A firm that rents complete welding stations to car-body plants needs a six-axis spot welding robot, delivered with its own welding gun, its hoses and cables, and a pedestal. Each hire lasts some months. The robot is then unbolted, stored, moved by fork truck and set up again by people who don't know it. It gets driven into its end stops, splashed with cooling water and showered with weld spatter in halls of 5 to 45 °C.

After storage it must still know its position, and its zero must be checkable on site. Each joint must be releasable by hand when the drives are dead. Wearing hoses must be replaceable without opening the gearing.

Cabinets beside the robot supply 400 V three-phase motor power, 24 V DC, and weld power at 500 V, 1 kHz. The plant supplies water and air.

The maker is an iron foundry with a machine shop. It can harden gears but can't grind their teeth.

| Need | Target or limit |
|---|---|
| Yearly volume | 400 |
| Payload, gun included | 200 kg, centred 300 mm out from the tool face |
| Reach, base axis to wrist centre | 2.80 m |
| Electrode force | 4 kN |
| Electrode opening | at least 100 mm |
| Speed of the three main axes | at least 80°/s |
| Swing about the base | at least 300° |
| Tool roll | at least ±180° |
| Robot's mounting face above floor | at least 0.9 m |
| Pedestal's contact with the floor | within a 1.3 m circle |
| Total mass | at most 2,400 kg |
| Floor anchors | M24, at most 25 kN pull each |
| Position kept without power | 6 months |
| Tool face | ISO 9409-1-160-11-M12 |
| Electrode caps | ISO 5821 |
| Robot base, to fit the firm's other stands | eight M24 on an 800 mm circle, in pairs 15° apart about the diagonals |

## Design

**What the load does to the arm**

1. **Worst pose.** The arm lies forward with the wrist straight. The load then hangs 1.18 + 0.20 + 0.30 = 1.68 m ahead of the elbow and 2.96 m ahead of the shoulder. That is 200 × 9.81 × 2.96 = 5.8 kN m at the shoulder. With the links, I estimate 14.5 kN m.

2. **Load on the floor.** Shoulder peak torque (17.5 kN m), balancer (8.4) and the arm's weight at its 0.32 m offset (2.6) make 28.5 kN m. A full-speed swing adds about 5 kN sideways at 1.83 m. I design for 40 kN m.

**Links that reach 2.8 m**

3. **Lengths.** The shoulder stands 320 mm ahead of the base axis. The lower arm is 1,280 mm long, and the upper arm 1,182.5 mm with a 200 mm rise. Straight out they give 320 + 1,280 + 1,199 = 2,799 mm.

4. **Cast links.** The main links are hollow ductile iron, with 11 mm walls in the lower arm. Welded links would need every boss, stop and reducer seat set separately. At 400 a year patterns pay, and cores leave room for cables.

**Holding up the arm without a bigger motor**

5. **Spring balancer.** The shoulder gearing is rated at 7.0 kN m, half of what gravity asks. A counterweight giving 8.4 kN m at 0.6 m would weigh 1.4 t and break the mass limit. Three nested springs pull on a 200 mm crank instead: 22 kN upright, 43 kN right forward. At a 196 mm lever that gives 8.4 kN m and leaves about 6.1 for the motor.

6. **Spring steel.** The wires of 28, 22 and 17 mm see about 700 MPa right forward, before curvature is counted. They are tempered, shot-peened and preset. Their fatigue life, with curvature counted, isn't shown yet and must be worked out.

**Torque, axis by axis**

7. **Drives.** Bought AC servo motors have brakes and resolvers. Bought cycloidal reducers, with their own main bearings, serve every axis but the fourth.

| Axis | Needs | Rated / peak, N m | Motor, ratio |
|---|---|---|---|
| 1 | acceleration only | 4,900 / 12,000 | 5.5 kW, 256 |
| 2 | 6.1 kN m | 7,000 / 17,500 | 5.5 kW, 267 |
| 3 | 3.3 load + 1.6 arm = 4.9 kN m | 4,900 / 12,000 | 5.5 kW, 236 |
| 4 | 200 × 9.81 × 0.5 = 1.0 kN m | 1,290 / 2,830 | 3 kW, 90 |
| 5 | 1.0 kN m | 1,300 / 3,100 | 3 kW, 189 |
| 6 | gun's offset, about 0.1 kN m | 684 / 1,750 | 1.5 kW, 161 |

8. **Joints between reducers and links.** On axis 2, eighteen M16 on a 240 mm circle hold 18 × 130 kN × 0.12 × 0.12 m = 34 kN m by friction. On axis 5, six M12 hold only 2.9 kN m against a 3.1 peak, so three 12 mm spring pins share the torque.

**Hoses through a turning forearm**

9. **Hollow axis 4.** The hose bundle fills a 52 mm clamp and the motor harness needs about 28 mm more. Both pass a liner of 84 mm bore. A hollow reducer like axis 1's would weigh some 85 kg more than gears. In the gearcase's place, 0.25 m behind the elbow, that asks 85 × 9.81 × 1.03 = 0.86 kN m of axis 2, nearly all of the 0.9 that it has to spare. Three spur stages drive the tube instead.

10. **Gears without tooth grinding.** The meshes are cut with 0.08, 0.10 and 0.15 mm of play, or 4.7 arcmin at the tube. Both intermediate shafts run in eccentric bushes with 0.2 mm of throw, which are turned at assembly to take play out.

11. **Outer loops.** Hoses hang in loops at shoulder, elbow and wrist, in split clamps, so they come off without opening a gearcase. The clamps under the base are reached only with the robot off its pedestal. The wrist loop is 1,095 mm long for the full travel of axes 5 and 6.

**A gun that squeezes with about 4 kN**

12. **Lever.** The caps lie 550 mm from the pivot and the actuator 110 mm, or 108 mm once the lever has turned 11° to shut the gun. Its 20 kN peak therefore gives 20 × 108 / 550 = 3.9 kN.

13. **Electrode arms.** These are bent copper tube, 45 mm outside and 20 mm inside, with water within. At the fixed socket's mouth, 4 kN × 455 mm over 8,600 mm³ is 212 MPa. Soft copper would bend, so the tube is CuCrZr, hardened after bending. Each weld repeats this load, so fatigue is still to be calculated.

14. **Weld current.** A laminate ring, collar bushes and ceramic dowels insulate the gun from the wrist. Drum and tool flange are bonded to the base.

**A stand that keeps within the mass limit**

15. **Pedestal.** A column filled with concrete would gain 0.71 m³ × 2,400 = 1.7 t. A welded shell, 976 mm across with a 12 mm wall, comes to about 550 kg with its ends. Eight anchors on a 1,070 mm circle see at most 4 × 40 / (8 × 1.07) − 19 / 8 = 16 kN each.

**Rough handling between hires**

16. **Stops, zero and storage.** Hard stops stand 1 to 3° past the travel of axes 1 to 3, with polyurethane dampers on axes 2 and 3. On axes 4 to 6 the controller alone ends the travel. Every axis has two reamed 8 mm seats, one on each link, which lie in one plane with the axis at its zero. Six buttons release the brakes of the six axes. When the cabinet is dead, a portable 24 V battery for 4 A, which must come with the robot but isn't in the model yet, is to feed them through the signal socket. A released shoulder or elbow can sink, so the arm must hang from a hoist first. A 7.2 Ah battery keeps the turn count. At an estimated 1 mA it lasts 7,200 h, about ten months.

**Making**

- Ductile iron castings: 3 mm of stock on machined faces; bosses for clamping on the machine.
- Aluminium castings: gearcase and wrist covers, hose drum, cable guide, spatter shield.
- Gears: 16MnCr5, hobbed and case-hardened, with ground seats.
- Pins, trunnions and tool flange: turned 42CrMo4.
- Boxes, lids and hub caps: laser-cut S235 sheet, folded where needed.
- Gun plates and lever: 7075 aluminium.
- Hood: vacuum-formed ABS. Two small guards: moulded PA6.
- Pedestal: cut, rolled and welded; its four pads are faced in one plane after welding.

**Assembly and service**

1. Fit reducer 1 to the frame, lower it onto the base and screw it from below.
2. Add motor 1, reducer 2, the lower arm and motor 2.
3. Build the balancer under a press, hang it in its cradle and pin it to the arm.
4. Build the upper arm on a bench, set the gear play, and hang it on the elbow.
5. Build the wrist apart and bolt it to the tube.
6. Thread the harness, plug the boards and close the covers.
7. Add the gun and then the hoses, and set the robot on the pedestal's two guide sleeves.
8. Fill with oil, calibrate, and test brakes and stops.

**Check against the brief**

| Target | Verdict |
|---|---|
| 400 a year | to be tested: the processes suit it, but the shop's output must be proved |
| 200 kg at 300 mm | to be tested: axis 3 has no margin at rated torque |
| Reach 2.80 m | missed by 6 mm: axis 2 ends at 85°, which gives 2,794 mm; the lower arm must grow to 1,286 mm, for 320 + 1,286 × sin 85° + 1,199 = 2,800 mm |
| 4 kN | missed by 2%: the actuator's full peak gives 3.9 kN, before friction; the full 4 kN would put 212 MPa in the arm; a 120 mm lever must give 20 × 118 / 550 = 4.3 kN, again before friction, at the cost of 9% more stroke; the force at the caps is then to be measured |
| Opening 100 mm | met, about 140 mm |
| 80°/s | met in bursts, 90 to 100°/s at no more than 4,260 of 4,500 rpm; lifting the full load at full reach then takes 6.1 kN m × 1.57 rad/s / 0.85 gear efficiency = 11.3 kW from a 5.5 kW motor, so its heating is to be tested |
| Swing 300° | met, 340°; hose life to be tested |
| Roll ±180° | met, ±220°; hose life to be tested |
| Mounting face 0.9 m | met, 1.05 m |
| 1.3 m circle | met, 1.14 m |
| 2,400 kg | met, 1,930 kg by budget; heavy castings could bring it near 2,130 |
| Anchors 25 kN | to be tested: 16 kN before the plate's edge pries on the floor, whose share must be added to the sum before release |
| 6 months without power | to be tested; ten months estimated |
| Tool face, caps, base pattern | met: eleven M12 on 160 mm; 16 mm caps to ISO 5821; eight M24 on 800 mm, in pairs 15° apart |
| 5 to 45 °C, spatter, water | to be tested |
| Driven into its end stops | missed on axis 1: the drive's peak alone, 12 kN m / 0.318 m = 38 kN, acts 103 mm from the 36 mm stop pin's seat and gives 850 MPa, where 42CrMo4 yields at about 750; the pin must be thicker or its boss reach lower, sized for the swing's energy too; to be tested on axes 2 and 3; axes 4 to 6 have no hard stops, so a wrong zero or a released brake can tear the hoses: add stops, or ask the buyer whether the controller's limits will do |
| Hand release | missed in part: met for the six axes, from the cabinet's 24 V or, once it is added, from the portable battery, whose plug must feed the buttons alone: the signal socket's other brake contact would free every axis at once. The gun's brake has no button and must get one; a seventh at the same 19 mm pitch would run into the guard's screws, so board, guard and cover must be laid out anew |
| Zero check | met, by the two 8 mm seats on each axis |
| Hose change | met without opening the gearing, but the robot must be lifted off its pedestal |
| Moved by fork truck | missed for the bare machine: it has no fork pockets and needs a pallet, or lifting tools on the base's M12 threads; two steel pockets for those threads must come with it, once their screws and the folded robot's balance are worked out |

The trade-offs are mine. If the upper arm comes out heavy, axis 3 exceeds its rating, so the first castings must be weighed. The wrist loop may bend to about 44 mm radius at the ends of travel; it and the other hoses and cables are wearing parts. As it carries the 500 V weld cores, it must be lengthened until it keeps the makers' least radius for moving cables and hoses, though it then swings wider; whether it clears arm and gun must be tried over the full travel of axes 5 and 6. Some ribs and bosses are hard to feed in the mould, so first castings must be cut open. Resolvers sit on the motors and don't see gear play.

Open points, not yet in the model that follows:

- The gun's release button, the portable battery with its plug, the stronger stop of axis 1, the answer on stops for axes 4 to 6, the fork pockets and the longer wrist loop hold up the robot's release. So do the sums still owed on the fatigue of springs and electrode arms and on the anchors' pull.
- Lower arm and gun lever hold up only the making of those two pieces and of the gun plates, whose holes for the actuator move with the lever. Both must first be tried over their full travel. Hoses and cables past the elbow grow with the arm, and the actuator's plugs must still pass the plate's window.

design.py (build123d, millimetres) builds the pieces and their assembly, and ends with product, the parts list, where each made piece names the folder of its shop programs. Its other words: bodies: what moves as one, the first standing still; joins: how the copies of a body hold; joints: a tree, each at 0 in the pose drawn; stops: copies that meet at the end of a range; loops: pins that close a linkage; couples: gears, screws, belts and cables; springs: their two ends; order: each copy with the way it comes from, and how far; show: about six seconds of the product at work; stands: false if it is held, hung or bolted down; mounted: what a wall, door or bench holds; yearly: how many are made in a year; spec: the ratings, loads, sizes and flows of such a product; drives: what moves each axis; tools: tool points with their payload; harnesses: wires and cables with their ends, holds and runs, cut to length. Part 1 of 6:

FILE: design.py
"""Six-axis spot welding robot, 2.80 m reach, with dress pack, servo gun and pedestal.

Each link is drawn in its own frame with the lower arm upright and the upper arm level: x to the rear, y to the right, z up.
"""

from dataclasses import dataclass, replace
from functools import cache
from math import acos, atan2, cos, degrees, dist, hypot, pi, radians, sin, sqrt, tan

from build123d import *


# Links and pose
PEDESTAL_H = 1050
SHOULDER_X, SHOULDER_Z, LOWER_ARM, ELBOW_RISE, UPPER_ARM, FLANGE_Z = -320, 780, 1280, 200, 1182.5, -200
SHOULDER = (SHOULDER_X, SHOULDER_Z)
POSE = {1: -108, 2: -12, 3: 16, 4: 0, 5: 86, 6: 116}
RANGE = {1: (-170, 170), 2: (-65, 85), 3: (-180, 70), 4: (-300, 300), 5: (-120, 120), 6: (-220, 220)}  # 5 and 6 with integrated dressing
SPEED = {1: 100, 2: 90, 3: 90, 4: 170, 5: 120, 6: 190}

# Shop sizes
STOCK, GASKET, PILOT, PLAY, TIGHT, SNUG, LEAD_IN, PIN_EDGE = 3, 1, 5, 0.04, 0.04, 0.012, 0.8, 8
RING_FIT, LARGE_RING_FIT, BUSH_FIT = 0.012, 0.03, 0.05  # interference: bearing rings (k5, M7), those over 120 across, and bushes and stops
GASKET_SHEET, END_PLAY = 1.2, 0.3  # the sheet is squeezed to GASKET
SPIGOT_PLAY = 0.04  # of the reducers and the arm tube: h7 in H7
CLIP = {47: (1.75, 1.85, 1.25), 90: (3, 3.15, 1.75), 100: (3, 3.15, 1.75)}  # retaining rings DIN 472, by bore: thickness, width and depth of the groove
SHAFT_CLIP = (1.2, 1.3, 0.5)  # the same for DIN 471 on a shaft of 20
PITCH = {3: 0.5, 4: 0.7, 5: 0.8, 6: 1, 8: 1.25, 10: 1.5, 12: 1.75, 16: 2, 20: 2.5, 22: 1.5, 24: 3, 30: 2, 75: 1.5}
CLINCH = {4: (5.4, 7.9, 2), 6: (8.7, 11, 4)}  # self-clinching nuts: hole, body, height
CLEAR = {4: 4.5, 5: 5.5, 6: 6.6, 8: 9, 10: 11, 12: 13.5, 16: 17.5, 24: 30}
HEAD = {4: 7, 5: 8.5, 6: 10, 8: 13, 10: 16, 12: 18, 16: 24}  # ISO 4762
PLUG_D, PLUG_PITCH, PLUG_FACE = 20.955, 1.814, 34  # G 1/2 port with its spot face, ISO 1179-1
TOOLING_D = 9  # holes that hold a casting on the machine's table
ZERO_D, ZERO_DEPTH = 8, 9  # the calibration seats: each axis has two, one on each link, which lie in one plane with the axis at its zero

# Pedestal
PEDESTAL_D, PEDESTAL_WALL, PEDESTAL_TOP, PEDESTAL_FOOT, FOOT_D, ANCHOR_PCD = 976, 12, 37, 20, 1140, 1070
FOOT_SLEEVE = (26, 40, 24)  # two of them locate the base: bore, outside, length

# Base and connector box
FOOT_PCD, FOOT_PAD, FOOT_TOP, BASE_FLOOR, BASE_NECK, RIB_STEP = 800, 22, 52, 135, 240, 15
BOX_FRONT, BOX_REAR, BOX_HALF, BOX_LOW, BOX_TOP, BOX_SHEET = 365, 590, 270, 20, 195, 3
PANEL_Y, PANEL_Z, PANEL = (-165, 8), 106, (170, 146)
POWER_SOCKET, SIGNAL_SOCKET = (150, 110), (222, 80)
HOSE_PORTS = [(-46, 66), (-10, 66), (26, 66), (62, 66)]
WELD_PORT, WELD_INSERT, GUN_PORTS = (-22, 126), (64, 34), [(50, 104), (50, 142)]
BOX_SEAL, BOX_FOAM = 4, 6  # the foam at each end is squeezed to BOX_SEAL

# Frame
FRAME_LOW, DECK, SHELF, MOTOR1_Z, MOTOR1_ANGLE, STOP_X = 280, 372, 400, 405, -36, -318
CHEEK_R, CHEEK_Y, MOTOR2_Y = 212, 60, -80
BAY_Y, BAY_BACK, BAY_WALL, BAY_INLET, INLET_D = -258, -126, 18, (-98, 566), 42
BAY = [(-270, 668, 24), (-306, 545, 40), (-300, 450, 24), (-145, 378, 30), (-56, 378, 24), (-56, 585, 60), (-78, 668, 24)]
BUTTONS, BATTERY, BOARD, RESOLVER_SOCKET = (-121, 497), (-243, 500), (-196, 572), (-141, 619)
BUTTON_PITCH, BOARD_SIZE, BRAKE_BOARD_SIZE = 19, (130, 120), (64, 150)

# Balancer
TRUNNION, BALANCER_Y, CRANK = (349, 638), 194, 200
BALANCER_R, BALANCER_WALL, BALANCER_REAR, BALANCER_FRONT, ROD_D = 170, 10, -150, 354, 60
CRADLE_IN, CRADLE_OUT = 186, 254
CRADLE_BRIDGE, CRADLE_ROOT, CRADLE_KNEE, CRADLE_AIR = 48, 66, 118, 6  # heights of the bridge, of the legs' roots and of their knees, and the air under the can
TRUNNION_BEARING, TRUNNION_COLLAR, TRUNNION_SPIGOT = (55, 100, 21), (70, 14), (50, 8)
EAR_BEARING, EAR_SPACER, PIN_STEP, FORK_FACE = (40, 90, 33), (50, 15.5), 54, 262
STACK_HALF = EAR_BEARING[2] / 2 + EAR_SPACER[1]
GUIDE_BUSH, GUIDE_REAR, GUIDE_FRONT, WIPER = (60.1, 70, 50), 132, 368, 7  # pressed in, a bush runs with 0.1 on the chromed rod
SPRINGS = {"outer": (312, 28, 5.5), "middle": (244, 22, 6.9), "inner": (188, 17, 8.6)}  # outside, wire, active coils
SPRING_WIRE = "51CrV4, quenched and tempered to 1400 MPa"
SPRING_FREE = {"outer": 690, "middle": 680, "inner": 660}  # 22 kN with the arm upright; right forward 43 kN and 8.4 kN m about axis 2
STOP_D, STOP_SEAT, ELBOW_STOP_SEAT = 36, 70, 50  # the stops of axes 1 and 3, and how deep they sit

# Lower arm
HUB2_Y, HUB3_Y, CAP2_Y, CAP3_Y, ARM_WALL = 133, 260, 336, 402, 11
OVALS = [(-72, 573), (-38, 810)]
ARM_BOSSES = [(-147, 508), (-142, 658), (8, 508), (16, 658)]

# Arm housing, measured from axis 4 above the elbow
ELBOW = (0, -ELBOW_RISE)
DISC3_Y, MOTOR3_Y, NOSE_X, MOTOR4_X, CASE_FRONT, CASE_FLOOR, CASE_SPLIT, CASE_REAR = 195, 95, -215, 200, 230, 252, 285, 360
MOTOR4_Y, TUBE_FLANGE_X, TUBE_END_X, OUTLET_X = -285, -635, 351, -400
CASE_R, CASE_END, CASE_CORNER, CASE_SLOPE = 180, -358, 24, {1: 7, -1: 11}  # the gearcase's top and bottom slope toward its square motor end
CASE_RIM, COVER_RIM, CASE_SCREW_IN, CASE_SEAL_IN = 23, 25, 10, 18.5  # measured in from the gearcase's outline
CASE_GROOVE, CASE_GASKET = (5, 2.4), (3.3, 3)  # width and height: the gasket is squeezed by a fifth and fills 83% of its groove
TUBE_BORE, LINER_BORE, LINER_D, LINER_FRONT, LINER_SEAT = 92, 84, 89, -225, (96, 40)  # the liner keeps hoses and cables off the cast bore
LINER_NECK = TUBE_END_X - LINER_SEAT[1] + STOCK
ECCENTRIC_D, ECCENTRIC_FIT, THROW = 62, 0.04, 0.2  # the bushes of both gear shafts; turning a pair changes the play of its mesh by 0.14 either way

# Wrist, measured from its centre
WRIST_REAR = UPPER_ARM + TUBE_FLANGE_X
FORK, LEFT_FACE, RIGHT_FACE, MOTOR5_Y, GEAR5_Y, TILT_Y, MOTOR6_Z = 97, -135, 165, 135, 171, 85, -45
FLANGE_PCD, FLANGE_PILOT = 160, 100  # ISO 9409-1-160-11-M12
BULKHEAD, BULKHEAD_HOLE, PIVOT_SEAT = (142, 10), (-16, 44), 63  # the wall that shuts the wrist toward the tube, and the seat of the pivot sleeve
PIVOT_BEARING, PIVOT_FACE, PIVOT_BORE, PIVOT_FLOAT = (65, 100, 18), 91, 54, 2  # the faced cheek, and the air between the sleeve's collar and the bearing
PIVOT_HUB = 26  # the depth of the bearing's seat, with its retaining ring
IDLER_BEARING, IDLER_HUB, IDLER_FLOOR = (20, 47, 20.6), 4.5, 130  # the hub holds a retaining ring, and a boss shuts the second pin's seat
GUN_TURN = 116  # with axis 6 at zero, the conduit leaves the drum toward its clamp on the wrist

# Gun
DRUM_LOW, DRUM_PORT_Z, DRUM_ENTRY, DRUM_EXIT, ADAPTER, GUN_HALF, GUN_PLATE = -350, -285, 162, 70, 20, 53, 15
INSULATOR, INSULATING_BUSH, BUFFER = 4, (13, 22, 3), 24  # the bush: shank, collar, its height
GUN_PIVOT, GUN_LEVER, ACTUATOR_Z, ARM_SLANT, GUN_OPEN = (55, -1000), 110, -760, 40, 11
FIXED_X, HOLDER_TOP, HOLDER_LOW, HOLDER_HALF, SOCKET_DEPTH = 168, -832, -1095, 35, 80
ELECTRODE_ARM_D, ELECTRODE_ARM_BORE, SHANK_D, SHANK_SEAT, SHANK_BORE = 45, 20, 25, 24, 10
HOOD_Y, HOOD_RIM, HOOD_WALL, HOOD_DRAFT = -140, 40, 2.6, 3
HOOD = [(-55, -437, 26), (-118, -630, 120), (-118, -880, 200), (-142, -1008, 30), (-30, -1062, 60), (120, -1062, 60), (228, -1036, 26), (228, -437, 26)]


@dataclass(frozen=True)
class Motor:
    """An AC servo motor with brake and resolver; torques in N m."""

    name: str
    kw: float
    rated: float
    peak: float
    kg: float
    square: int
    length: int
    pilot: int
    pcd: int
    screw: int
    flange: int
    shaft: int
    socket: int  # the bore in the shaft that takes the pinion
    stub: int
    pin: int  # the cross pin through shaft and pinion
    top_rpm: int = 4500

    def amps(self, torque):
        """The current of a winding that reaches its top speed on 400 V."""
        return torque * self.top_rpm * pi / 30 / (sqrt(3) * 400)


LARGE = Motor("Large", 5.5, 35, 88, 27.5, 180, 265, 130, 215, 12, 18, 42, 26, 24, 8)
MEDIUM = Motor("Medium", 3.0, 15, 33, 13, 130, 250, 95, 150, 8, 13, 32, 18, 22, 6)
SMALL = Motor("Small", 1.5, 5, 13, 7, 104, 225, 80, 120, 8, 12, 24, 14, 20, 5, 6000)


@dataclass(frozen=True)
class Reducer:
    """A two-stage cycloidal reducer."""

    axis: int
    ratio: float
    kg: float
    flange: int
    body: int
    height: int
    spigot: int
    rim: int
    case_bolts: tuple  # circle, count, thread
    output: int
    output_bolts: tuple
    input: int
    crank: int
    dowel: tuple = None  # three spring pins of this diameter and length lie between the groups of output screws


R1 = Reducer(1, 35.61, 105, 476, 410, 165, 20, 37, (443, 16, 12), 344, (290, 16, 16), 160, 122)
R2 = Reducer(2, 267, 78, 395, 340, 118, 45, 25, (368, 24, 12), 286, (240, 18, 16), 32, 75)
R3 = Reducer(3, 236, 45, 325, 272, 105, 40, 22, (299, 20, 12), 228, (186, 15, 16), 32, 60)
# Friction and pins pass 2.9 + 3.9 kN m on axis 5 and 2.7 + 1.2 on axis 6: 2.2 times their peak torque.
# The heavy slotted pins then see 22 and 10 kN, of 52 and 21 in single shear, and give to the scatter of their holes
R5 = Reducer(5, 81, 14, 222, 182, 80, 8, 18, (203, 16, 8), 152, (116, 6, 12), 22, 38, (12, 24))
R6 = Reducer(6, 161, 7, 172, 140, 62, 18, 14, (156, 16, 6), 118, (80, 12, 10), 18, 30, (8, 20))


@dataclass(frozen=True)
class Gear:
    module: float
    teeth: int
    width: int
    thinned: float = 0  # of teeth whose play is set

    @property
    def r(self):
        return self.module * self.teeth / 2

    @property
    def tip(self):
        return self.r + self.module

    @property
    def backlash(self):
        return self.thinned or 0.05 * self.module


# Tooth counts
PINION1, CENTRE_GEAR = Gear(3, 17, 34), Gear(3, 122, 28)
# Axis 4 is cut with 0.08, 0.10 and 0.15 of play in its meshes, 4.7 arcmin at the tube; hardening, run-out and warm-up use 0.12 of the last at worst
PINION4, FIRST_WHEEL = Gear(1.5, 18, 24, 0.04), Gear(1.5, 72, 20, 0.04)
FIRST_PINION, SECOND_WHEEL = Gear(2, 17, 28, 0.05), Gear(2, 68, 24, 0.05)
SECOND_PINION, TUBE_WHEEL = Gear(3, 17, 40, 0.075), Gear(3, 96, 36, 0.075)
PINION5, IDLER, WHEEL5 = Gear(2, 24, 22), Gear(2, 76, 20), Gear(2, 56, 20)

MOTOR1_R = PINION1.r + CENTRE_GEAR.r
SHAFT_B = (-TUBE_WHEEL.r - SECOND_PINION.r, 0)
SPAN_AB, SPAN_MA, SPAN_MB = FIRST_PINION.r + SECOND_WHEEL.r, PINION4.r + FIRST_WHEEL.r, SHAFT_B[0] - MOTOR4_Y
RUN_AB = (SPAN_AB**2 - SPAN_MA**2 + SPAN_MB**2) / (2 * SPAN_MB)
SHAFT_A = (SHAFT_B[0] - RUN_AB, -sqrt(SPAN_AB**2 - RUN_AB**2))
THROW_ANGLE = {"first": 90 + degrees(atan2(SHAFT_B[1] - SHAFT_A[1], RUN_AB)), "second": 90}  # across each mesh, amid the range
IDLERS = [(WHEEL5.r + IDLER.r, 0), (WHEEL5.r + 3 * IDLER.r, 0)]
MOTOR5_X = WHEEL5.r + 4 * IDLER.r + PINION5.r

# The links' frames
FRAME = Pos(0, 0, PEDESTAL_H)
BASE = FRAME * Rot(0, 0, -POSE[1])
LOWER = FRAME * Pos(SHOULDER_X, 0, SHOULDER_Z) * Rot(0, -POSE[2], 0)
UPPER = LOWER * Pos(0, 0, LOWER_ARM) * Rot(0, -POSE[3], 0) * Pos(0, 0, ELBOW_RISE)
TUBE = UPPER * Rot(-POSE[4], 0, 0)
WRIST = TUBE * Pos(-UPPER_ARM, 0, 0)
TILT = WRIST * Rot(0, 90 - POSE[5], 0)  # the flange faces -z
TOOL = TILT * Rot(0, 0, GUN_TURN - POSE[6])
CRANK_ANGLE = atan2(TRUNNION[1] - SHOULDER_Z, TRUNNION[0] - SHOULDER_X)  # the crank points at the trunnions when the arm is upright
CRANK_PIN = (CRANK * cos(CRANK_ANGLE), CRANK * sin(CRANK_ANGLE))
ROCKER = FRAME * Pos(TRUNNION[0], BALANCER_Y, TRUNNION[1])
PULL = (LOWER * Pos(CRANK_PIN[0], BALANCER_Y, CRANK_PIN[1])).position - ROCKER.position
EAR_Z = dist(TRUNNION, SHOULDER) - CRANK
STROKE = PULL.length - EAR_Z
BALANCER = ROCKER * Rot(0, degrees(atan2(PULL.X, PULL.Z)), 0)  # z toward the ear, x up
ROD = BALANCER * Pos(0, 0, STROKE)
SPRING_SEAT, SPRING_WALL = {"outer": -132, "middle": -122, "inner": -112}, {"outer": 336, "middle": 336, "inner": 330}
SPRING_FITTED = {key: SPRING_WALL[key] - seat - STROKE for key, seat in SPRING_SEAT.items()}
SPRING_PILOT = {key: d / 2 - wire - 1.5 for key, (d, wire, _) in SPRINGS.items()}


# ---------------------------------------------------------------- sketches and features

CUT, FLIP = Mode.SUBTRACT, Rot(180, 0, 0)
FACING = {"+X": Location(Plane.YZ), "-X": Location(Plane.YZ) * FLIP, "-Y": Location(Plane.XZ), "+Y": Location(Plane.XZ) * FLIP, "+Z": Location(), "-Z": FLIP}


def at(way, level, point=(0, 0)):
    """A place that faces this way, at a level along it; point gives the other two coordinates."""
    xyz = list(point)
    xyz.insert("XYZ".index(way[1]), level)
    return Pos(*xyz) * FACING[way]


def spots(way, level, points):
    return [at(way, level, p) for p in points]


def polar(r, angle, centre=(0, 0)):
    return (centre[0] + r * cos(radians(angle)), centre[1] + r * sin(radians(angle)))


def circle_of(place, pcd, count, start=0.0):
    return [place * Pos(*polar(pcd / 2, start + 360 * k / count)) for k in range(count)]


def section_plane(axis, level):
    return at({"X": "+X", "Y": "-Y", "Z": "+Z"}[axis], level)


def rect(w, h, r=0, centre=(0, 0)):
    return [(centre[0] + i * w / 2, centre[1] + j * h / 2, r) for i, j in ((-1, -1), (1, -1), (1, 1), (-1, 1))]


def span(u0, u1, v0, v1, r=0):
    return [(u0, v0, r), (u1, v0, r), (u1, v1, r), (u0, v1, r)]


def turned(corners, angle, centre=(0, 0)):
    c, s = cos(radians(angle)), sin(radians(angle))
    return [(centre[0] + u * c - v * s, centre[1] + u * s + v * c, *r) for u, v, *r in corners]


def around(items):
    return zip(items[-1:] + items[:-1], items, items[1:] + items[:1])


def grown(corners, by):
    """The anticlockwise outline moved outward; its rounds stay concentric, down to R3."""
    out = []
    for a, b, c in around(corners):
        p = Vector(b[:2])
        u, v = (p - Vector(a[:2])).normalized(), (Vector(c[:2]) - p).normalized()
        q = p + Vector(u.Y + v.Y, -u.X - v.X) * (by / (1 + u.dot(v)))
        out.append((q.X, q.Y, max(b[2] + (by if u.cross(v).Z > 0 else -by), 3)))
    return out


def outline(corners):
    """A face from corners (u, v), (u, v, radius) or (u, v, -chamfer)."""
    if isinstance(corners, Face):
        return corners
    turns = []
    for a, b, c in around(list(corners)):
        p, size = Vector(b[:2]), b[2] if len(b) > 2 else 0
        u, v = (Vector(a[:2]) - p).normalized(), (Vector(c[:2]) - p).normalized()
        half = radians(u.get_angle(v)) / 2
        back = size / tan(half) if size > 0 else -size
        crown = p + (u + v).normalized() * (size / sin(half) - size) if size > 0 else None
        turns.append((p + u * back, crown, p + v * back))
    return closed(turns)


def belt(circles):
    """A face drawn anticlockwise round circles (u, v, radius); a negative radius makes a hollow."""
    normals = []
    for _, a, b in around(circles):
        angle = atan2(b[1] - a[1], b[0] - a[0]) - acos((a[2] - b[2]) / dist(a[:2], b[:2]))
        normals.append(degrees(angle))
    turns = []
    for (u, v, r), (first, last, _) in zip(circles, around(normals)):
        sweep = (last - first) % 360 - (360 if r < 0 else 0)
        turns.append([Vector(polar(r, first + sweep * t, (u, v))) for t in (0, 0.5, 1)])
    return closed(turns)


def closed(turns):
    edges = []
    for _, (start, crown, end), following in around(turns):
        if (end - start).length > 1e-6:
            edges.append(Edge.make_line(start, end) if crown is None else Edge.make_three_point_arc(start, crown, end))
        if (following[0] - end).length > 1e-6:
            edges.append(Edge.make_line(end, following[0]))
    return Face(Wire(edges))


def oval(length, width, centre=(0, 0), angle=0):
    return belt([(*polar((length - width) / 2, angle + a, centre), width / 2) for a in (0, 180)])


def prism(place, corners, height, top=0, bottom=0, mode=Mode.ADD):
    """An outline extruded from a place, with the edges of its ends rounded."""
    with BuildPart() as feature:
        extrude(outline(corners), height, dir=(0, 0, 1))
        for end, r in ((-1, top), (0, bottom)):
            if r:
                fillet(feature.faces().sort_by(Axis.Z)[end].edges(), r)
    add(place * feature.part, mode=mode)


def slab(axis, low, high, corners, edges=(0, 0), mode=Mode.ADD):
    """An outline extruded between two levels of an axis; edges: the rounds at the low and the high end."""
    if axis == "Y":
        prism(section_plane(axis, high), corners, high - low, *edges, mode=mode)
    else:
        prism(section_plane(axis, low), corners, high - low, *edges[::-1], mode=mode)


def lofted(axis, rows, ruled=True, mode=Mode.ADD):
    """A body through rows (level, outline)."""
    loft([section_plane(axis, level) * outline(corners) for level, corners in rows], ruled=ruled, mode=mode)


def spun(profile, places):
    with BuildPart() as feature:
        revolve(Plane.XZ * outline(profile), Axis.Z)
    return [p * feature.part for p in places]


def revolved(profile, places=Location(), mode=Mode.ADD):
    """A profile (radius, z) turned about the z of one place or of several."""
    add(spun(profile, places if isinstance(places, list) else [places]), mode=mode)


def boss(places, d, height, edge=0, bore=0, mode=Mode.ADD):
    revolved([(bore / 2, 0), (d / 2, 0), (d / 2, height, edge), (bore / 2, height)], places, mode)


def toothed(gear):
    """The section of a hobbed spur gear, 20 degrees, with a gap on +x."""
    m, r, alpha = gear.module, gear.r, radians(20)
    half, nose = pi * m / 4 + gear.backlash / 2, m / 4
    flank = []
    for normal in (0, 30, 50, 62):
        g = radians(normal)
        u, v = m * tan(g) + nose * sin(g), r - m - nose * cos(g)
        flank.append((hypot(u, v), atan2(u, v) - (m * tan(g) - half + m * tan(alpha) + nose / cos(alpha)) / r))
    for rise in (-0.4, 0, 0.5, 1):
        pressure = acos(r * cos(alpha) / (r + rise * m))
        flank.append((r + rise * m, half / r + tan(pressure) - pressure - tan(alpha) + alpha))
    gap = [(radius, -degrees(a)) for radius, a in flank[::-1]] + [(radius, degrees(a)) for radius, a in flank]
    gaps = [[Vector(polar(radius, a + 360 * k / gear.teeth)) for radius, a in gap] for k in range(gear.teeth)]
    return Face(Wire([e for _, g, after in around(gaps) for e in (Edge.make_spline(g), Edge.make_line(g[-1], after[0]))]))


def cut_teeth(gear, z):
    rim = Face(Wire.make_circle(gear.tip + 1), [toothed(gear).outer_wire()])
    extrude(Pos(0, 0, z) * rim, gear.width, dir=(0, 0, 1), mode=CUT)


def strip(path, thickness, radius):
    """The section of a sheet that is folded along this middle line."""
    sides = []
    for side in (1, -1):
        row = []
        for k, point in enumerate(path):
            p = Vector(point)
            u = (p - Vector(path[k - 1]) if k else Vector(path[1]) - p).normalized()
            v = (Vector(path[k + 1]) - p).normalized() if k + 1 < len(path) else u
            q = p + Vector(u.Y + v.Y, -u.X - v.X) * (side * thickness / 2 / (1 + u.dot(v)))
            bend = side * u.cross(v).Z
            row.append((q.X, q.Y, 0 if abs(bend) < 1e-6 else radius + thickness * (bend > 0)))
        sides.append(row)
    return sides[0] + sides[1][::-1]


def bent_line(moves):
    """The middle line of a tube that starts down -z: a length, or (angle toward +x, radius). Gives its edges and its end."""
    edges, point, heading = [], (0, 0), -90
    for move in moves:
        if isinstance(move, tuple):
            angle, r = move
            side = 90 if angle > 0 else -90
            centre = polar(r, heading + side, point)
            crown, end = (polar(r, heading - side + angle * t, centre) for t in (0.5, 1))
            edges.append(Edge.make_three_point_arc(*[(u, 0, v) for u, v in (point, crown, end)]))
            heading += angle
        else:
            end = polar(move, heading, point)
            edges.append(Edge.make_line((point[0], 0, point[1]), (end[0], 0, end[1])))
        point = end
    return edges, Pos(point[0], 0, point[1]) * Rot(0, -90 - heading, 0)


@dataclass
class Seat:
    """A round face or bore, machined down to the z = 0 of its places. mouth: the height of its lead-in."""

    places: list
    d: float
    height: float
    mouth: float = 0

    def cutters(self):
        r = self.d / 2
        lead = [(r, self.mouth - LEAD_IN), (r + LEAD_IN, self.mouth), (r, self.mouth)] if self.mouth else []
        top = [(r, self.height)] if self.height > self.mouth else []
        return spun([(0, 0), (r, 0), *lead, *top, (0, self.height)], self.places)


@dataclass
class Pad:
    """An oblong face, machined down to the z = 0 of its places by a cutter of this radius."""

    places: list
    w: float
    h: float
    height: float = STOCK + 1
    r: float = 10

    def cutters(self):
        with BuildPart() as feature:
            extrude(outline(rect(self.w, self.h, self.r)), self.height)
        return [p * feature.part for p in self.places]


@dataclass
class Groove:
    """An undercut from the z = 0 of its places upward, made by a disc cutter that comes in through the bore."""

    places: list
    bore: float
    d: float
    width: float

    def cutters(self):
        return spun(span(0, self.d / 2, 0, self.width), self.places)


@dataclass
class Channel:
    """A gasket's groove round the rim of a face, from the z = 0 of its places upward."""

    places: list
    middle: Face
    width: float
    height: float

    def cutters(self):
        outer, inner = (self.middle.outer_wire().offset_2d(side * self.width / 2) for side in (1, -1))
        with BuildPart() as feature:
            extrude(Face(outer, [inner]), self.height, dir=(0, 0, 1))
        return [p * feature.part for p in self.places]


@dataclass
class Holes:
    """Holes drilled into the -z of their places; thread: the tapped length, drawn at the major diameter."""

    places: list
    d: float
    depth: float
    thread: float = 0
    reamed: bool = False

    @property
    def pitch(self):
        return PITCH.get(self.d, PLUG_PITCH)

    @property
    def drill(self):
        return round(self.d - self.pitch, 1) if self.thread else self.d - 0.3 * self.reamed

    def cutters(self):
        r, core = self.d / 2, self.drill / 2
        full = self.thread or self.depth - 0.5
        step = [(r, -full), (core, -full)] if core < r else []
        return spun([(0, 0), (r, 0), *step, (core, -self.depth), (0, -self.depth - core * tan(radians(31)))], self.places)


@dataclass(frozen=True)
class Key:
    """The seat of a parallel key DIN 6885 A on the +x side of a shaft, with its middle at z. A pair lie opposite, and take square-ended keys, form B."""

    shaft: int
    width: int
    height: int
    length: int
    depth: float
    z: float
    pair: bool = False

    @property
    def floors(self):
        return [Rot(0, 0, 180 * k) * at("+X", self.shaft / 2 - self.depth, (0, self.z)) for k in range(1 + self.pair)]

    @property
    def roof(self):
        return self.shaft / 2 - self.depth + self.height + 0.3

    def seat(self, frame=Location()):
        return Pad([frame * p for p in self.floors], self.width, self.length, self.height, self.width / 2 - 0.01)


def tapped(places, size, reach):
    """Blind threads for screws that go in so far."""
    pitch = PITCH.get(size, PLUG_PITCH)
    return Holes(places, size, round(reach + 4.5 * pitch), round(reach + 2 * pitch))


def clip_groove(places, bore):
    _, width, depth = CLIP[bore]
    return Groove(places, bore, bore + 2 * depth, width)


def zero_seat(place, depth=ZERO_DEPTH):
    return Holes([place], ZERO_D, depth, reamed=True)


def oil_ports(places, depth, thread=16):
    return [Seat(places, PLUG_FACE, STOCK), Holes(places, PLUG_D, depth, thread)]


def side_ports(places, d, depth, way="+Z"):
    """Level oil ports, whose bosses of this diameter are faced by the side of a cutter that comes from above or below."""
    floors = [Location(Plane(p.position, Plane(p).z_dir, Plane(FACING[way]).z_dir)) * Pos(11, 0, -d / 2 - 1) for p in places]
    return [Pad(floors, 22, d + 24, d + 2), Holes(places, PLUG_D, depth, 16)]


def port_bosses(places, height, d=42, mode=Mode.ADD):
    """They stand 2 proud of the spot faces."""
    boss([p * Pos(0, 0, -height) for p in places], d, height + 2, 2, mode=mode)


def dowel_seats(places, d, length):
    return Holes(places, d, length / 2 + 1, reamed=True)


def tooling(way, level, points, depth):
    return Holes(spots(way, level, points), TOOLING_D, depth)


@dataclass
class Bolts:
    """A screwed joint. Its places lie where the thread begins, with z toward the heads, which bear at grip."""

    places: list
    size: int
    grip: float
    length: int

    def seen(self, frame):
        return replace(self, places=[frame * p for p in self.places])

    @property
    def heads(self):
        return [p * Pos(0, 0, self.grip) for p in self.places]

    @property
    def clear(self):
        return Holes(self.heads, CLEAR[self.size], self.grip + 1)

    @property
    def tapped(self):
        return tapped(self.places, self.size, self.length - self.grip)

    def through(self, some, depth):
        """Threads that are drilled through in the raw casting, and hold it on the machine's table."""
        return Holes([p * Pos(0, 0, STOCK) for p in self.places[some]], self.size, depth, self.tapped.thread + STOCK)

    @property
    def clinched(self):
        return Holes(self.places, CLINCH[self.size][0], BOX_SHEET + 2)

    def sunk(self, height):
        return Seat(self.heads, HEAD[self.size] + 3, height)

    def scallops(self, rim, height):
        """Recesses for the heads, open toward the rim of a cover."""
        outward = [(rim.outer_wire().closest_points(Vertex(p.position))[0] - p.position).normalized() for p in self.places]
        return Seat([Pos(4 * way) * p for way, p in zip(outward, self.heads)], HEAD[self.size] + 11, height)


def machine(*cuts):
    """Takes the faces and bores off the piece, then the holes."""
    for kind in (Pad, Seat, Groove, Channel, Holes):
        if cutters := [c for feature in cuts if isinstance(feature, kind) for c in feature.cutters()]:
            add(cutters, mode=CUT)


def finished(blank, cuts):
    with BuildPart() as piece:
        add(blank)
        machine(*cuts)
    return piece.part


def motor_bolts(motor, place):
    return Bolts(circle_of(place, motor.pcd, 4, 45), motor.screw, motor.flange, 40 if motor.screw == 12 else 25)


def case_bolts(unit, place):
    """From the output side into the housing; on axis 5 from the input side."""
    pcd, count, size = unit.case_bolts
    face = Pos(0, 0, unit.spigot + unit.rim) * FLIP if unit is R5 else Pos(0, 0, unit.spigot)
    grip = min(unit.rim, 25)
    return Bolts(circle_of(place * face, pcd, count, 180 / count), size, grip, 5 * round((grip + 1.7 * size) / 5))


def output_bolts(unit, place, grip):
    """Through the driven link into the carrier; on axis 5 through the carrier's posts into the link."""
    pcd, count, size = unit.output_bolts
    face = place * Pos(0, 0, unit.height)
    group = [60 + 26 * (k - (count / 3 - 1) / 2) for k in range(count // 3)]
    places = [p for a in group for p in circle_of(face * FLIP if unit is R5 else face, pcd, 3, a)] if unit.dowel else circle_of(face, pcd, count, 180 / count)
    return Bolts(places, size, grip, 5 * round((grip + 1.5 * size) / 5))


def output_dowels(unit, place):
    return circle_of(place * Pos(0, 0, unit.height), unit.output_bolts[0], 3)


# ---------------------------------------------------------------- where drives sit, and what screws the links together

MOTOR_AT = {
    1: Rot(0, 0, MOTOR1_ANGLE) * Pos(MOTOR1_R, 0, MOTOR1_Z) * Rot(0, 0, -90),  # a motor's sockets face its x
    2: at("-Y", MOTOR2_Y, SHOULDER),
    3: at("-Y", MOTOR3_Y, ELBOW) * Rot(0, 0, 180),
    4: at("-X", MOTOR4_X, (MOTOR4_Y, 0)) * Rot(0, 0, 90),
    5: at("-Y", MOTOR5_Y, (MOTOR5_X, 0)) * Rot(0, 0, 180),
    6: at("+Z", MOTOR6_Z) * Rot(0, 0, -90),
}
MOTOR = {1: LARGE, 2: LARGE, 3: LARGE, 4: MEDIUM, 5: MEDIUM, 6: SMALL}
MOTOR_BOLTS = {n: motor_bolts(MOTOR[n], MOTOR_AT[n]) for n in MOTOR}
FLANGE_BACK = -167
REDUCER_AT = {
    1: Rot(0, 0, MOTOR1_ANGLE) * at("-Z", BASE_FLOOR + R1.height),
    2: at("+Y", HUB2_Y - R2.height, SHOULDER),
    3: at("+Y", HUB3_Y - R3.height, ELBOW),
    5: at("-Y", TILT_Y + R5.height),
    6: at("-Z", FLANGE_BACK + R6.height),
}
CARRIER_AT = {  # the same places, in the frames of the links that the carriers hold
    1: at("-Z", BASE_FLOOR + R1.height),
    2: at("+Y", HUB2_Y - R2.height),
    3: at("+Y", HUB3_Y - R3.height, (0, LOWER_ARM)),
    5: REDUCER_AT[5],
    6: REDUCER_AT[6],
}
REDUCERS = (R1, R2, R3, R5, R6)
CASE_BOLTS = {u.axis: case_bolts(u, REDUCER_AT[u.axis]) for u in REDUCERS}
OUTPUT_GRIP = {1: 23, 2: 26, 3: 26, 5: 68, 6: 17}
OUTPUT_BOLTS = {u.axis: output_bolts(u, CARRIER_AT[u.axis], OUTPUT_GRIP[u.axis]) for u in REDUCERS}
OUTPUT_DOWELS = {u.axis: dowel_seats([p * FLIP for p in output_dowels(u, CARRIER_AT[u.axis])], *u.dowel) for u in REDUCERS if u.dowel}


def pilot_rim(unit, floor, way):
    """The profile of the cast rim that is faced and bored to centre a carrier."""
    r, low, high = unit.output / 2, floor + way * STOCK, floor + way * (PILOT + STOCK)
    return [(r - STOCK, low), (r - STOCK, high), (r + 12, high), (r + 14, low)]


def motor_pilot(n, depth):
    return Seat([MOTOR_AT[n] * Pos(0, 0, -depth)], MOTOR[n].pilot, depth, depth)


# ---------------------------------------------------------------- pedestal and base

FEET = (45, 135, 225, 315)
FOOT_BOLTS = Bolts(spots("+Z", 0, [polar(FOOT_PCD / 2, a + b) for a in FEET for b in (-7.5, 7.5)]), 24, FOOT_TOP + 2, 100)
ANCHORS = circle_of(at("+Z", PEDESTAL_FOOT), ANCHOR_PCD, 8)
SLEEVED_FEET = FOOT_BOLTS.places[::4]
PEDESTAL_TOOLING = tooling("+Z", STOCK, [polar(300, a) for a in FEET], PEDESTAL_TOP + STOCK + 1)


def sleeve_seats(places, depth):
    return Seat([p * Pos(0, 0, -depth) for p in places], FOOT_SLEEVE[1], depth, depth)


PEDESTAL_TOP_CUTS = [
    Pad([Rot(0, 0, a) * at("+Z", 0, (397, 0)) for a in FEET], 86, 192), sleeve_seats(SLEEVED_FEET, FOOT_SLEEVE[2] / 3),
    Holes(FOOT_BOLTS.places, 24, PEDESTAL_TOP + 13, PEDESTAL_TOP + 7), PEDESTAL_TOOLING,
]


def make_pedestal_foot():
    with BuildPart() as foot:
        boss(Location(), FOOT_D, PEDESTAL_FOOT, bore=PEDESTAL_D - 100)
        boss(ANCHORS, 28, -PEDESTAL_FOOT, mode=CUT)
    return foot.part


def make_pedestal_shell():
    with BuildPart() as shell:
        boss(Location(), PEDESTAL_D, PEDESTAL_H - PEDESTAL_TOP - PEDESTAL_FOOT, bore=PEDESTAL_D - 2 * PEDESTAL_WALL)
    return shell.part


def pedestal_top_blank():
    with BuildPart() as top:
        boss(at("-Z", STOCK), PEDESTAL_D + 20, PEDESTAL_TOP + STOCK, bore=400)  # the opening gives the welder a way in
    return top.part


def make_pedestal_top():
    return finished(pedestal_top_blank(), PEDESTAL_TOP_CUTS)


BOX_BOLTS = Bolts(spots("+X", BOX_FRONT, [(y, z) for y in (-104, 104) for z in (55, 160)]), 8, BOX_SHEET, 16)
EARTH_BOLTS = Bolts(spots("+X", BOX_FRONT, [(104, 108), (-104, 122), (-104, 90)]), 6, BOX_SHEET + 0.8, 16)  # each with a ring terminal under its head
BASE_STOP_X = 272
MARK_BOLTS = Bolts(spots("-X", BASE_STOP_X, [(-10, 247), (10, 247)]), 4, 4, 12)
BASE_PLUG = at("-X", -306, (0, 150))
BASE_TOOLING = tooling("+Z", FOOT_TOP, [polar(462, a) for a in FEET], 32)
BASE_CLAMPS = {"harness": at("-Z", 109, (342, 50)), "hoses": at("-Z", 109, (200, -14)), "cables": at("-Z", 109, (184, -84))}
BASE_CUTS = [
    Pad([Rot(0, 0, a) * at("-Z", 0, (397, 0)) for a in FEET], 110, 220),
    Seat([at("-Z", BASE_FLOOR - OUTPUT_GRIP[1])], 324, STOCK + 1),
    Seat([at("+Z", BASE_NECK)], 490, STOCK + 1),
    Seat([at("+Z", BASE_NECK - 14)], R1.body + 24, 14, 14),
    Seat([at("+Z", BASE_FLOOR + PILOT)], R1.output + 36, STOCK + 1), Seat([at("+Z", BASE_FLOOR)], R1.output, PILOT, PILOT),
    sleeve_seats([p * FLIP for p in SLEEVED_FEET], 2 * FOOT_SLEEVE[2] / 3 + 1), zero_seat(at("+Z", 258, (290, 0))),
    Seat([at("+Z", 110)], 126, 25, 25),
    Seat([p * Pos(0, 0, FOOT_TOP - 2) for p in FOOT_BOLTS.places], 48, 3),
    Holes([p * Pos(0, 0, FOOT_TOP - 2) for p in FOOT_BOLTS.places], CLEAR[24], FOOT_TOP),
    OUTPUT_BOLTS[1].clear, BOX_BOLTS.tapped, EARTH_BOLTS.tapped, MARK_BOLTS.tapped, *side_ports([BASE_PLUG], 46, 100), BASE_TOOLING,
    tapped([*BASE_CLAMPS.values()], 8, 10),
    tapped(spots("+Z", FOOT_TOP, [polar(r, a) for a in FEET for r in (408, 434)]), 12, 14),  # for levelling and lifting tools
]


def base_casting():
    with BuildPart() as base:
        # skirt, shoulder and neck
        revolved([(0, FOOT_PAD), (357, FOOT_PAD, 4), (350, 104, 16), (300, 124, 20), (290, 181, 10), (248, 190, 8), (238, BASE_NECK + STOCK), (0, BASE_NECK + STOCK)])
        # ribs, which seat the extra stops of axis 1
        with BuildPart(mode=Mode.PRIVATE) as rib:
            slab("Y", -15, 15, [(270, 96), (338, 96), (322, 176, 8), (270, 184)], (5, 5))
        add([Rot(0, 0, a) * rib.part for a in range(2 * RIB_STEP, 360 - RIB_STEP, RIB_STEP) if a != 180])
        # four feet, each with a pad below and a gusset on both sides of its bolts
        with BuildPart(mode=Mode.PRIVATE) as foot:
            slab("Z", FOOT_PAD, FOOT_TOP, [(280, -172), (334, -172, 20), (492, -24, 20), (492, 24, 20), (334, 172, 20), (280, 172)], (0, 6))
            slab("Z", -STOCK, FOOT_PAD, oval(180, 74, (397, 0), 90))
            for y in (-134, 98):
                slab("Y", y, y + 36, [(285, 40), (378, 40), (374, 92, 22), (318, 128, 20), (285, 130)], (9, 9))
        add([Rot(0, 0, a) * foot.part for a in FEET])
        # a flat on each side, between the feet
        slab("Y", -361, 361, span(-128, 128, FOOT_PAD + 6, 108, 10), (3, 3))
        # cable tunnel and fixed stop at the rear, drain boss and its recess at the front
        slab("X", 225, BOX_FRONT, span(-122, 122, FOOT_PAD, 192, 12))
        slab("Z", 180, 258, span(BASE_STOP_X, 350, -32, 32, 10), (0, 6))
        slab("X", -380, -312, span(-56, 56, 46, 140, 14), (0, 8), mode=CUT)
        port_bosses([BASE_PLUG], 30, 46)
        # an oval pad beside the stop
        slab("Z", 188, 200, oval(72, 46, (300, 76), 90), (0, 3))
        # hollow underside, and the well of the reducer, which is its oil sump
        with BuildPart(mode=CUT):
            revolved([(0, 0), (343, 0), (337, 94, 8), (288, 113, 24), (279, 168, 8), (228, 172, 8), (226, 109, 12), (0, 109)])
            slab("X", -380, -298, span(-70, 70, -10, 150, 14), mode=CUT)
            slab("X", -300, -215, span(-20, 20, 128, 190, 14), mode=CUT)
            slab("X", 236, BOX_FRONT + 10, span(-86, 86, -20, 174, 16))
            boss(BASE_CLAMPS["harness"] * Pos(0, 0, -70), 28, 70, 3, mode=CUT)
        revolved([(0, 100), (60, 100), (60, BASE_FLOOR + STOCK), *pilot_rim(R1, BASE_FLOOR, 1), (211, BASE_FLOOR + STOCK, 5), (213, 250), (0, 250)], mode=CUT)
    return base.part


def make_base():
    return finished(base_casting(), BASE_CUTS)


# ---------------------------------------------------------------- frame

CRADLE_BOLTS = Bolts(spots("+Z", SHELF, [(230, 54), (230, 160), (230, 264), (340, 56), (300, 266)]), 16, 22, 45)
BAY_BOLTS = Bolts(spots("-Y", BAY_Y, [(-257, 659), (-296, 545), (-284, 453), (-143, 387), (-69, 391), (-65, 560), (-91, 658)]), 6, GASKET + 3, 16)
BOARD_POSTS = spots("-Y", BAY_BACK, [c[:2] for c in rect(BOARD_SIZE[0] - 12, BOARD_SIZE[1] - 12, 0, BOARD)])
# Axis 1 is filled from the deck until oil runs from the upper side port, at 334.5, where the centre gear's teeth end
FILL_PLUG, SIDE_PLUGS = at("+Z", SHELF, (20, -140)), [at("-Y", -255, (-27, 316)), at("+Y", 255, (8, 344))]
# Axis 2 has its filling and level ports in the dish, and its drain on the floor of its oil space
DISH_PLUGS, DRAIN_PLUG = spots("-Y", MOTOR2_Y - 12, [polar(132, 96, SHOULDER), polar(138, 147, SHOULDER)]), at("-Y", -118, polar(157, 268, SHOULDER))
FRAME_BOSSES = spots("-Y", -256, [(-14, 560), (-18, 422), (62, 417), (140, 396)])
STOP_PIN_AT, FRAME_SEAL = at("-Z", 355, (STOP_X, 0)), at("-Z", 359)
POST_LENGTH = 130
COIL_LUG = (62, 706)  # it lies behind the dress pack's coil
FRAME_CLAMPS = {
    "centre": at("+X", -72, (24, 560)) * Rot(0, 0, 90),
    "deck": at("+Z", DECK + 20, (-130, 170)) * Rot(0, 0, 125),
    "riser": at("+Y", -224, (-24, 500)) * Rot(0, 0, 90),
    "dress": at("+X", -122, (-66, 745)) * Rot(0, 0, 90),
    "coil": at("-Y", -250, COIL_LUG) * Rot(0, 0, 142),
}
LIFTING_EYE, ZERO2 = (-375, 1006), (233, 93.5)
FRAME_TOOLING_Y = tooling("-Y", -26, [LIFTING_EYE, (-84, 826), (-90, 862), polar(250, 203, SHOULDER)], 124)
FRAME_TOOLING_Z = tooling("+Z", SHELF - 8, [(358, -8), (265, 276), polar(262, 100), polar(262, 135)], 90)

FRAME_CUTS = [
    Seat([at("-Z", FRAME_LOW)], 510, STOCK + 1),
    Seat([at("-Z", FRAME_LOW + R1.spigot + 1)], R1.body, R1.spigot + 1, R1.spigot + 1),
    Seat([FRAME_SEAL], 160, 13, 13),
    Pad([MOTOR_AT[1]], 192, 192), motor_pilot(1, 12),
    Pad([at("+Z", SHELF, (290, 134))], 210, 350, 9),
    Seat([at("+Y", CHEEK_Y, SHOULDER)], R2.flange + 9, STOCK + 1),
    Seat([at("+Y", CHEEK_Y - R2.spigot - 1, SHOULDER)], R2.body, R2.spigot + 1, R2.spigot + 1),
    Pad([MOTOR_AT[2]], 188, 188), motor_pilot(2, 22),
    Pad([at("-Y", BAY_Y, (-186, 523))], 290, 330),
    CASE_BOLTS[1].tapped, CASE_BOLTS[2].tapped, MOTOR_BOLTS[1].tapped, MOTOR_BOLTS[2].tapped, BAY_BOLTS.tapped,
    CRADLE_BOLTS.tapped, tapped(BOARD_POSTS, 4, 6), tapped(FRAME_BOSSES, 12, 12), Holes([STOP_PIN_AT], STOP_D, STOP_SEAT + 1, reamed=True),
    *oil_ports([FILL_PLUG], 52), *side_ports(SIDE_PLUGS, 42, 66, "-Z"), *oil_ports(DISH_PLUGS, 50), *oil_ports([DRAIN_PLUG], 110),
    tapped(spots("-Y", -250, [(-8, 532), (-8, 514)]), 6, 8), Holes([at("-Y", BAY_BACK, BAY_INLET)], INLET_D, 17), Holes([at("-Y", -26, LIFTING_EYE)], 20, 61),
    zero_seat(at("+X", 253, (0, 288)), ZERO_DEPTH + 3), zero_seat(at("-Y", -26, polar(*ZERO2, SHOULDER)), 62),
    tapped([FRAME_CLAMPS[k] for k in ("centre", "deck", "riser")], 8, 10), Holes([FRAME_CLAMPS["dress"]], 12.5, 3.5), tapped([FRAME_CLAMPS["dress"]], 12, 17),
    tapped([FRAME_CLAMPS["coil"]], 12, 14), FRAME_TOOLING_Y, FRAME_TOOLING_Z,
]


def frame_casting():
    dish = at("-Y", 0, SHOULDER)
    with BuildPart() as frame:
        # ring over reducer 1, and the shelf that grows out of it to carry the cradle
        revolved([(0, FRAME_LOW - STOCK), (250, FRAME_LOW - STOCK), (250, 334, 8), (240, 346, 8), (240, DECK, 8), (0, DECK)])
        shelf = [(200, -34, 14), (378, -30, 14), (378, 82, 14), (322, 296, 14), (196, 296, 14), (190, 120, 14)]
        root = [(196, -44, 14), (246, -30, 14), (238, 64, 14), (164, 184, 14), (104, 196, 14), (126, 100, 14)]
        lofted("Z", [(288, root), (366, shelf), (SHELF + STOCK, shelf)])
        prism(MOTOR_AT[1] * Pos(0, 0, -42), rect(188, 188, 22), 42 + STOCK, bottom=10)
        boss(spots("+Z", 316, [polar(254, 100), polar(254, 135)]), 40, 16, 4)
        boss([p * Pos(0, 0, -20) * FLIP for p in FRAME_TOOLING_Z.places[:2]], 24, 28, 3)
        boss(MOTOR_AT[1] * Pos(0, 0, -30) * FLIP, 88, 88, 10)
        # cheek, and the column that carries it down to the ring
        slab("Y", -18, CHEEK_Y - 2, belt([(*SHOULDER, CHEEK_R), (-215, 400, 50), (-140, 382, 32)]), (14, 8))
        boss(at("+Y", 40, SHOULDER), R2.flange + 5, CHEEK_Y + STOCK - 40)
        column = lambda by: belt([(*SHOULDER, 196 - by), (-212, 405, 48 - by), (-160, 392, 36 - by)])
        lofted("Y", [(-10, column(0)), (-104, column(8)), (-112, column(11)), (-116, column(19))])
        slab("Y", 30, 108, [(-456, 600, 12), (-236, 352, 12), (-176, 352, 12), (-290, 560, 40)], (0, 10))
        # lifting lug and the two stops of axis 2
        slab("Y", -26, 34, [(-432, 950), (-408, 1026, 14), (-300, 1026, 14), (-278, 970)], (6, 6))
        slab("Y", -8, 96, turned(span(204, 274, -26, 26, 10), 203, SHOULDER), (6, 6))
        slab("Y", -12, 50, [(-125, 780), (-66, 802, 10), (-72, 876, 10), (-175, 925)], (5, 5))
        slab("Y", 30, 96, turned(span(204, 270, -24, 24, 10), 7, SHOULDER), (6, 6))
        # board compartment, the web above it and the rib behind it
        slab("Y", BAY_Y - STOCK, BAY_BACK + 16, BAY, (0, 8))
        slab("X", -150, -132, [(-100, 655), (-100, 840), (-122, 800, 60), (-150, 715, 90), (-245, 655)], (4, 4))
        slab("Y", -250, -224, [(-66, 382), (160, 382, 10), (150, 408, 10), (-14, 628, 30), (-66, 628)], (6, 6))
        slab("Z", 356, 392, [(-140, -160), (-140, -244, 10), (150, -244, 10), (150, -150)], (6, 4))
        boss([p * Pos(0, 0, -20) for p in FRAME_BOSSES], 34, 20, 4)
        boss(STOP_PIN_AT * Pos(0, 0, -155), 64, 155, 6)
        port_bosses([FILL_PLUG, *SIDE_PLUGS], 30)
        # seats of the cable clamps
        boss(FRAME_CLAMPS["deck"] * Pos(0, 0, -24), 30, 24, 3)
        slab("Y", -250, -224, belt([(-24, 608, 16), (*COIL_LUG, 16)]), (4, 4))
        boss(FRAME_CLAMPS["centre"] * Pos(0, 0, -90), 34, 90, 3)
        boss(FRAME_CLAMPS["dress"] * Pos(0, 0, -20), 34, 20, 3)
        # dish round motor 2
        revolved([(0, 78), (152, 78, 14), (164, 117), (0, 117)], dish, CUT)
        prism(MOTOR_AT[2] * Pos(0, 0, -6), rect(184, 184, 16), 6 + STOCK)
        port_bosses(DISH_PLUGS, 20, 40)
        port_bosses([DRAIN_PLUG], 46)
        boss(at("+Z", DECK - 5), 190, 11, 4)
        # cores: the shelf, both oil spaces, the column and the compartment
        with BuildPart(mode=CUT):
            floor = [(224, -10), (262, -10), (250, 70), (196, 172), (172, 155), (212, 70)]
            roof = [(216, -10), (336, -10), (350, 80), (296, 250), (216, 250), (220, 120)]
            lofted("Z", [(z, [(*p, 8) for p in corners]) for z, corners in ((322, floor), (380, roof))])
            boss(at("+Z", 370, (282, 108)), 60, 40)
            boss([p * FLIP for p in CRADLE_BOLTS.places], 38, 46, 6, mode=CUT)
        boss(FRAME_TOOLING_Z.places[:2], 24, 12, mode=CUT)
        revolved([(0, -70), (167, -70), (167, -6, 6), (164, 50, 20), (122, 44, 8), (92, 44, 8), (86, 60, 8), (62, 60), (62, 90), (0, 90)], dish, CUT)
        revolved([(0, 270), (202, 270), (202, 304), (200, 352, 14), (100, 354, 8), (92, 346, 4), (70, 346), (70, 390), (0, 390)], mode=CUT)
        boss(MOTOR_AT[1] * Pos(0, 0, 10), 66, -118, 6, mode=CUT)
        slab("Y", -100, 70, [(-378, 580, 14), (-232, 392, 14), (-150, 392, 14), (-150, 640, 14), (-270, 574, 120)], (10, 0), mode=CUT)
        slab("Y", BAY_Y - 10, BAY_BACK, grown(BAY, -BAY_WALL), mode=CUT)
        slab("Y", BAY_Y + 24, BAY_BACK, grown(BAY, -9), (5, 5), mode=CUT)
    return frame.part


def make_frame():
    return finished(frame_casting(), FRAME_CUTS)


CRADLE_EYES = [at(way, BALANCER_Y + side * CRADLE_IN, TRUNNION) for way, side in (("-Y", -1), ("+Y", 1))]
CRADLE_LEG, CRADLE_SHOULDER, TRUNNION_SEAL = CRADLE_OUT - CRADLE_IN, TRUNNION_COLLAR[1] - 2, (TRUNNION_COLLAR[0], 90, 10)
CRADLE_CLIPS = [p * Pos(0, 0, CRADLE_SHOULDER + TRUNNION_BEARING[2] + END_PLAY) for p in CRADLE_EYES]
CRADLE_TOOLING_Y = [tooling(way, BALANCER_Y + side * CRADLE_OUT, [(304, 504), (340, 550)], 38) for way, side in (("-Y", -1), ("+Y", 1))]
CRADLE_TOOLING_Z = tooling("+Z", SHELF + 24, [(226, 105), (226, 212)], 30)
CRADLE_CUTS = [
    Pad([at("-Z", SHELF, (290, 135))], 200, 350),
    Seat([p * Pos(0, 0, CRADLE_SHOULDER) for p in CRADLE_EYES], TRUNNION_BEARING[1] - RING_FIT, CRADLE_LEG - CRADLE_SHOULDER, CRADLE_LEG - CRADLE_SHOULDER),
    Seat([p * Pos(0, 0, -1) for p in CRADLE_EYES], TRUNNION_SEAL[1], CRADLE_SHOULDER + 1), clip_groove(CRADLE_CLIPS, TRUNNION_BEARING[1]),
    CRADLE_BOLTS.sunk(80), CRADLE_BOLTS.clear, *CRADLE_TOOLING_Y, CRADLE_TOOLING_Z,
]


def cradle_casting():
    """A fork that leans back from its foot and carries the balancer's trunnions."""
    bow = lambda half, low, r: [(BALANCER_Y - half, low, r), (BALANCER_Y + half, low, r), (BALANCER_Y + half, 720), (BALANCER_Y - half, 720)]
    arch = [(56, SHELF + CRADLE_BRIDGE, 200), (CRADLE_IN, SHELF + CRADLE_KNEE, 110), (CRADLE_IN, 720, 0)]  # the bridge deepens toward the legs
    with BuildPart() as cradle:
        slab("Y", BALANCER_Y - 300, BALANCER_Y + 300, belt([(*TRUNNION, 62), (262, 380, 20), (372, 380, 20), (560, 520, -176)]))
        with BuildPart(mode=Mode.INTERSECT):
            slab("X", 200, 450, bow(CRADLE_OUT, SHELF + 6, 84))
            slab("X", 200, 450, [(BALANCER_Y + side * y, z, r) for side in (1, -1) for y, z, r in arch[::side]], mode=CUT)
        fillet([e for e in cradle.edges() if e.bounding_box().size.Y + e.bounding_box().size.Z > 0.01 and e.bounding_box().size.X + e.bounding_box().size.Z > 0.01 or e.length > 100 and e.bounding_box().size.Y > 100], 9)
        slab("Z", SHELF - STOCK, SHELF + 24, [(208, 24, 14), (372, -20, 14), (372, 80, 14), (318, 290, 14), (208, 290, 14)], (0, 4))
        with BuildPart(mode=CUT):  # the legs are channels, open inward
            slab("Y", BALANCER_Y - 300, BALANCER_Y + 300, [(268, 410, 14), (338, 410, 14), (356, 570, 14), (296, 570, 14)])
            slab("X", 200, 450, bow(CRADLE_OUT - 30, SHELF + CRADLE_ROOT, 56), mode=Mode.INTERSECT)
        # room for the balancer's rear flange and its can when the arm leans forward
        can = BALANCER_R + CRADLE_AIR
        revolved([(0, -200), (208, -200), (208, -94, 12), (can, -94), (can, 0), (0, 0)], Pos(TRUNNION[0], BALANCER_Y, TRUNNION[1]) * Rot(0, -60, 0), CUT)
        boss(at("+Z", SHELF - 10, (444, BALANCER_Y)), 240, 40, mode=CUT)
        boss([p * Pos(0, 0, -5) for p in CRADLE_EYES], TRUNNION_SEAL[1] - 2 * STOCK, 80, mode=CUT)
    return cradle.part


def make_cradle():
    return finished(cradle_casting(), CRADLE_CUTS)


# ---------------------------------------------------------------- lower arm

ARM_SIDE = [(0, 0, 190), (288, 380, -200), (0, LOWER_ARM, 150), (128, 390, 400)]  # shoulder, hollow of the back, elbow, bow of the front
ARM_LAYERS = [  # from the inner face outward: y at the shoulder, lean, and how far each circle draws in
    (160, 3.5, (8, 70, 14, 24)), (196, 4.2, (0, 0, 0, 0)), (246, 4.2, (0, 0, 0, 0)), (325, 3, (24, 45, 20, 62)),
]
ARM_CAPS = {2: (at("+Y", CAP2_Y), 338), 3: (at("+Y", CAP3_Y, (0, LOWER_ARM)), 256)}
CAP_BOLTS = {n: Bolts(circle_of(Location(), d - 20, 6, 30), 6, 3, 12) for n, (_, d) in ARM_CAPS.items()}
DAMPER, DAMPER_PLATE, DAMPER_SINK = (44, 38, 22), 3, 8  # the screw's head lies 11 below the striking face
ELBOW_DAMPER, ELBOW_DAMPER_R, ELBOW_DAMPER_Y = (52, 32, 22), 204, 206  # narrow, to lie between the arm's leaning face and the arm housing's stop lugs
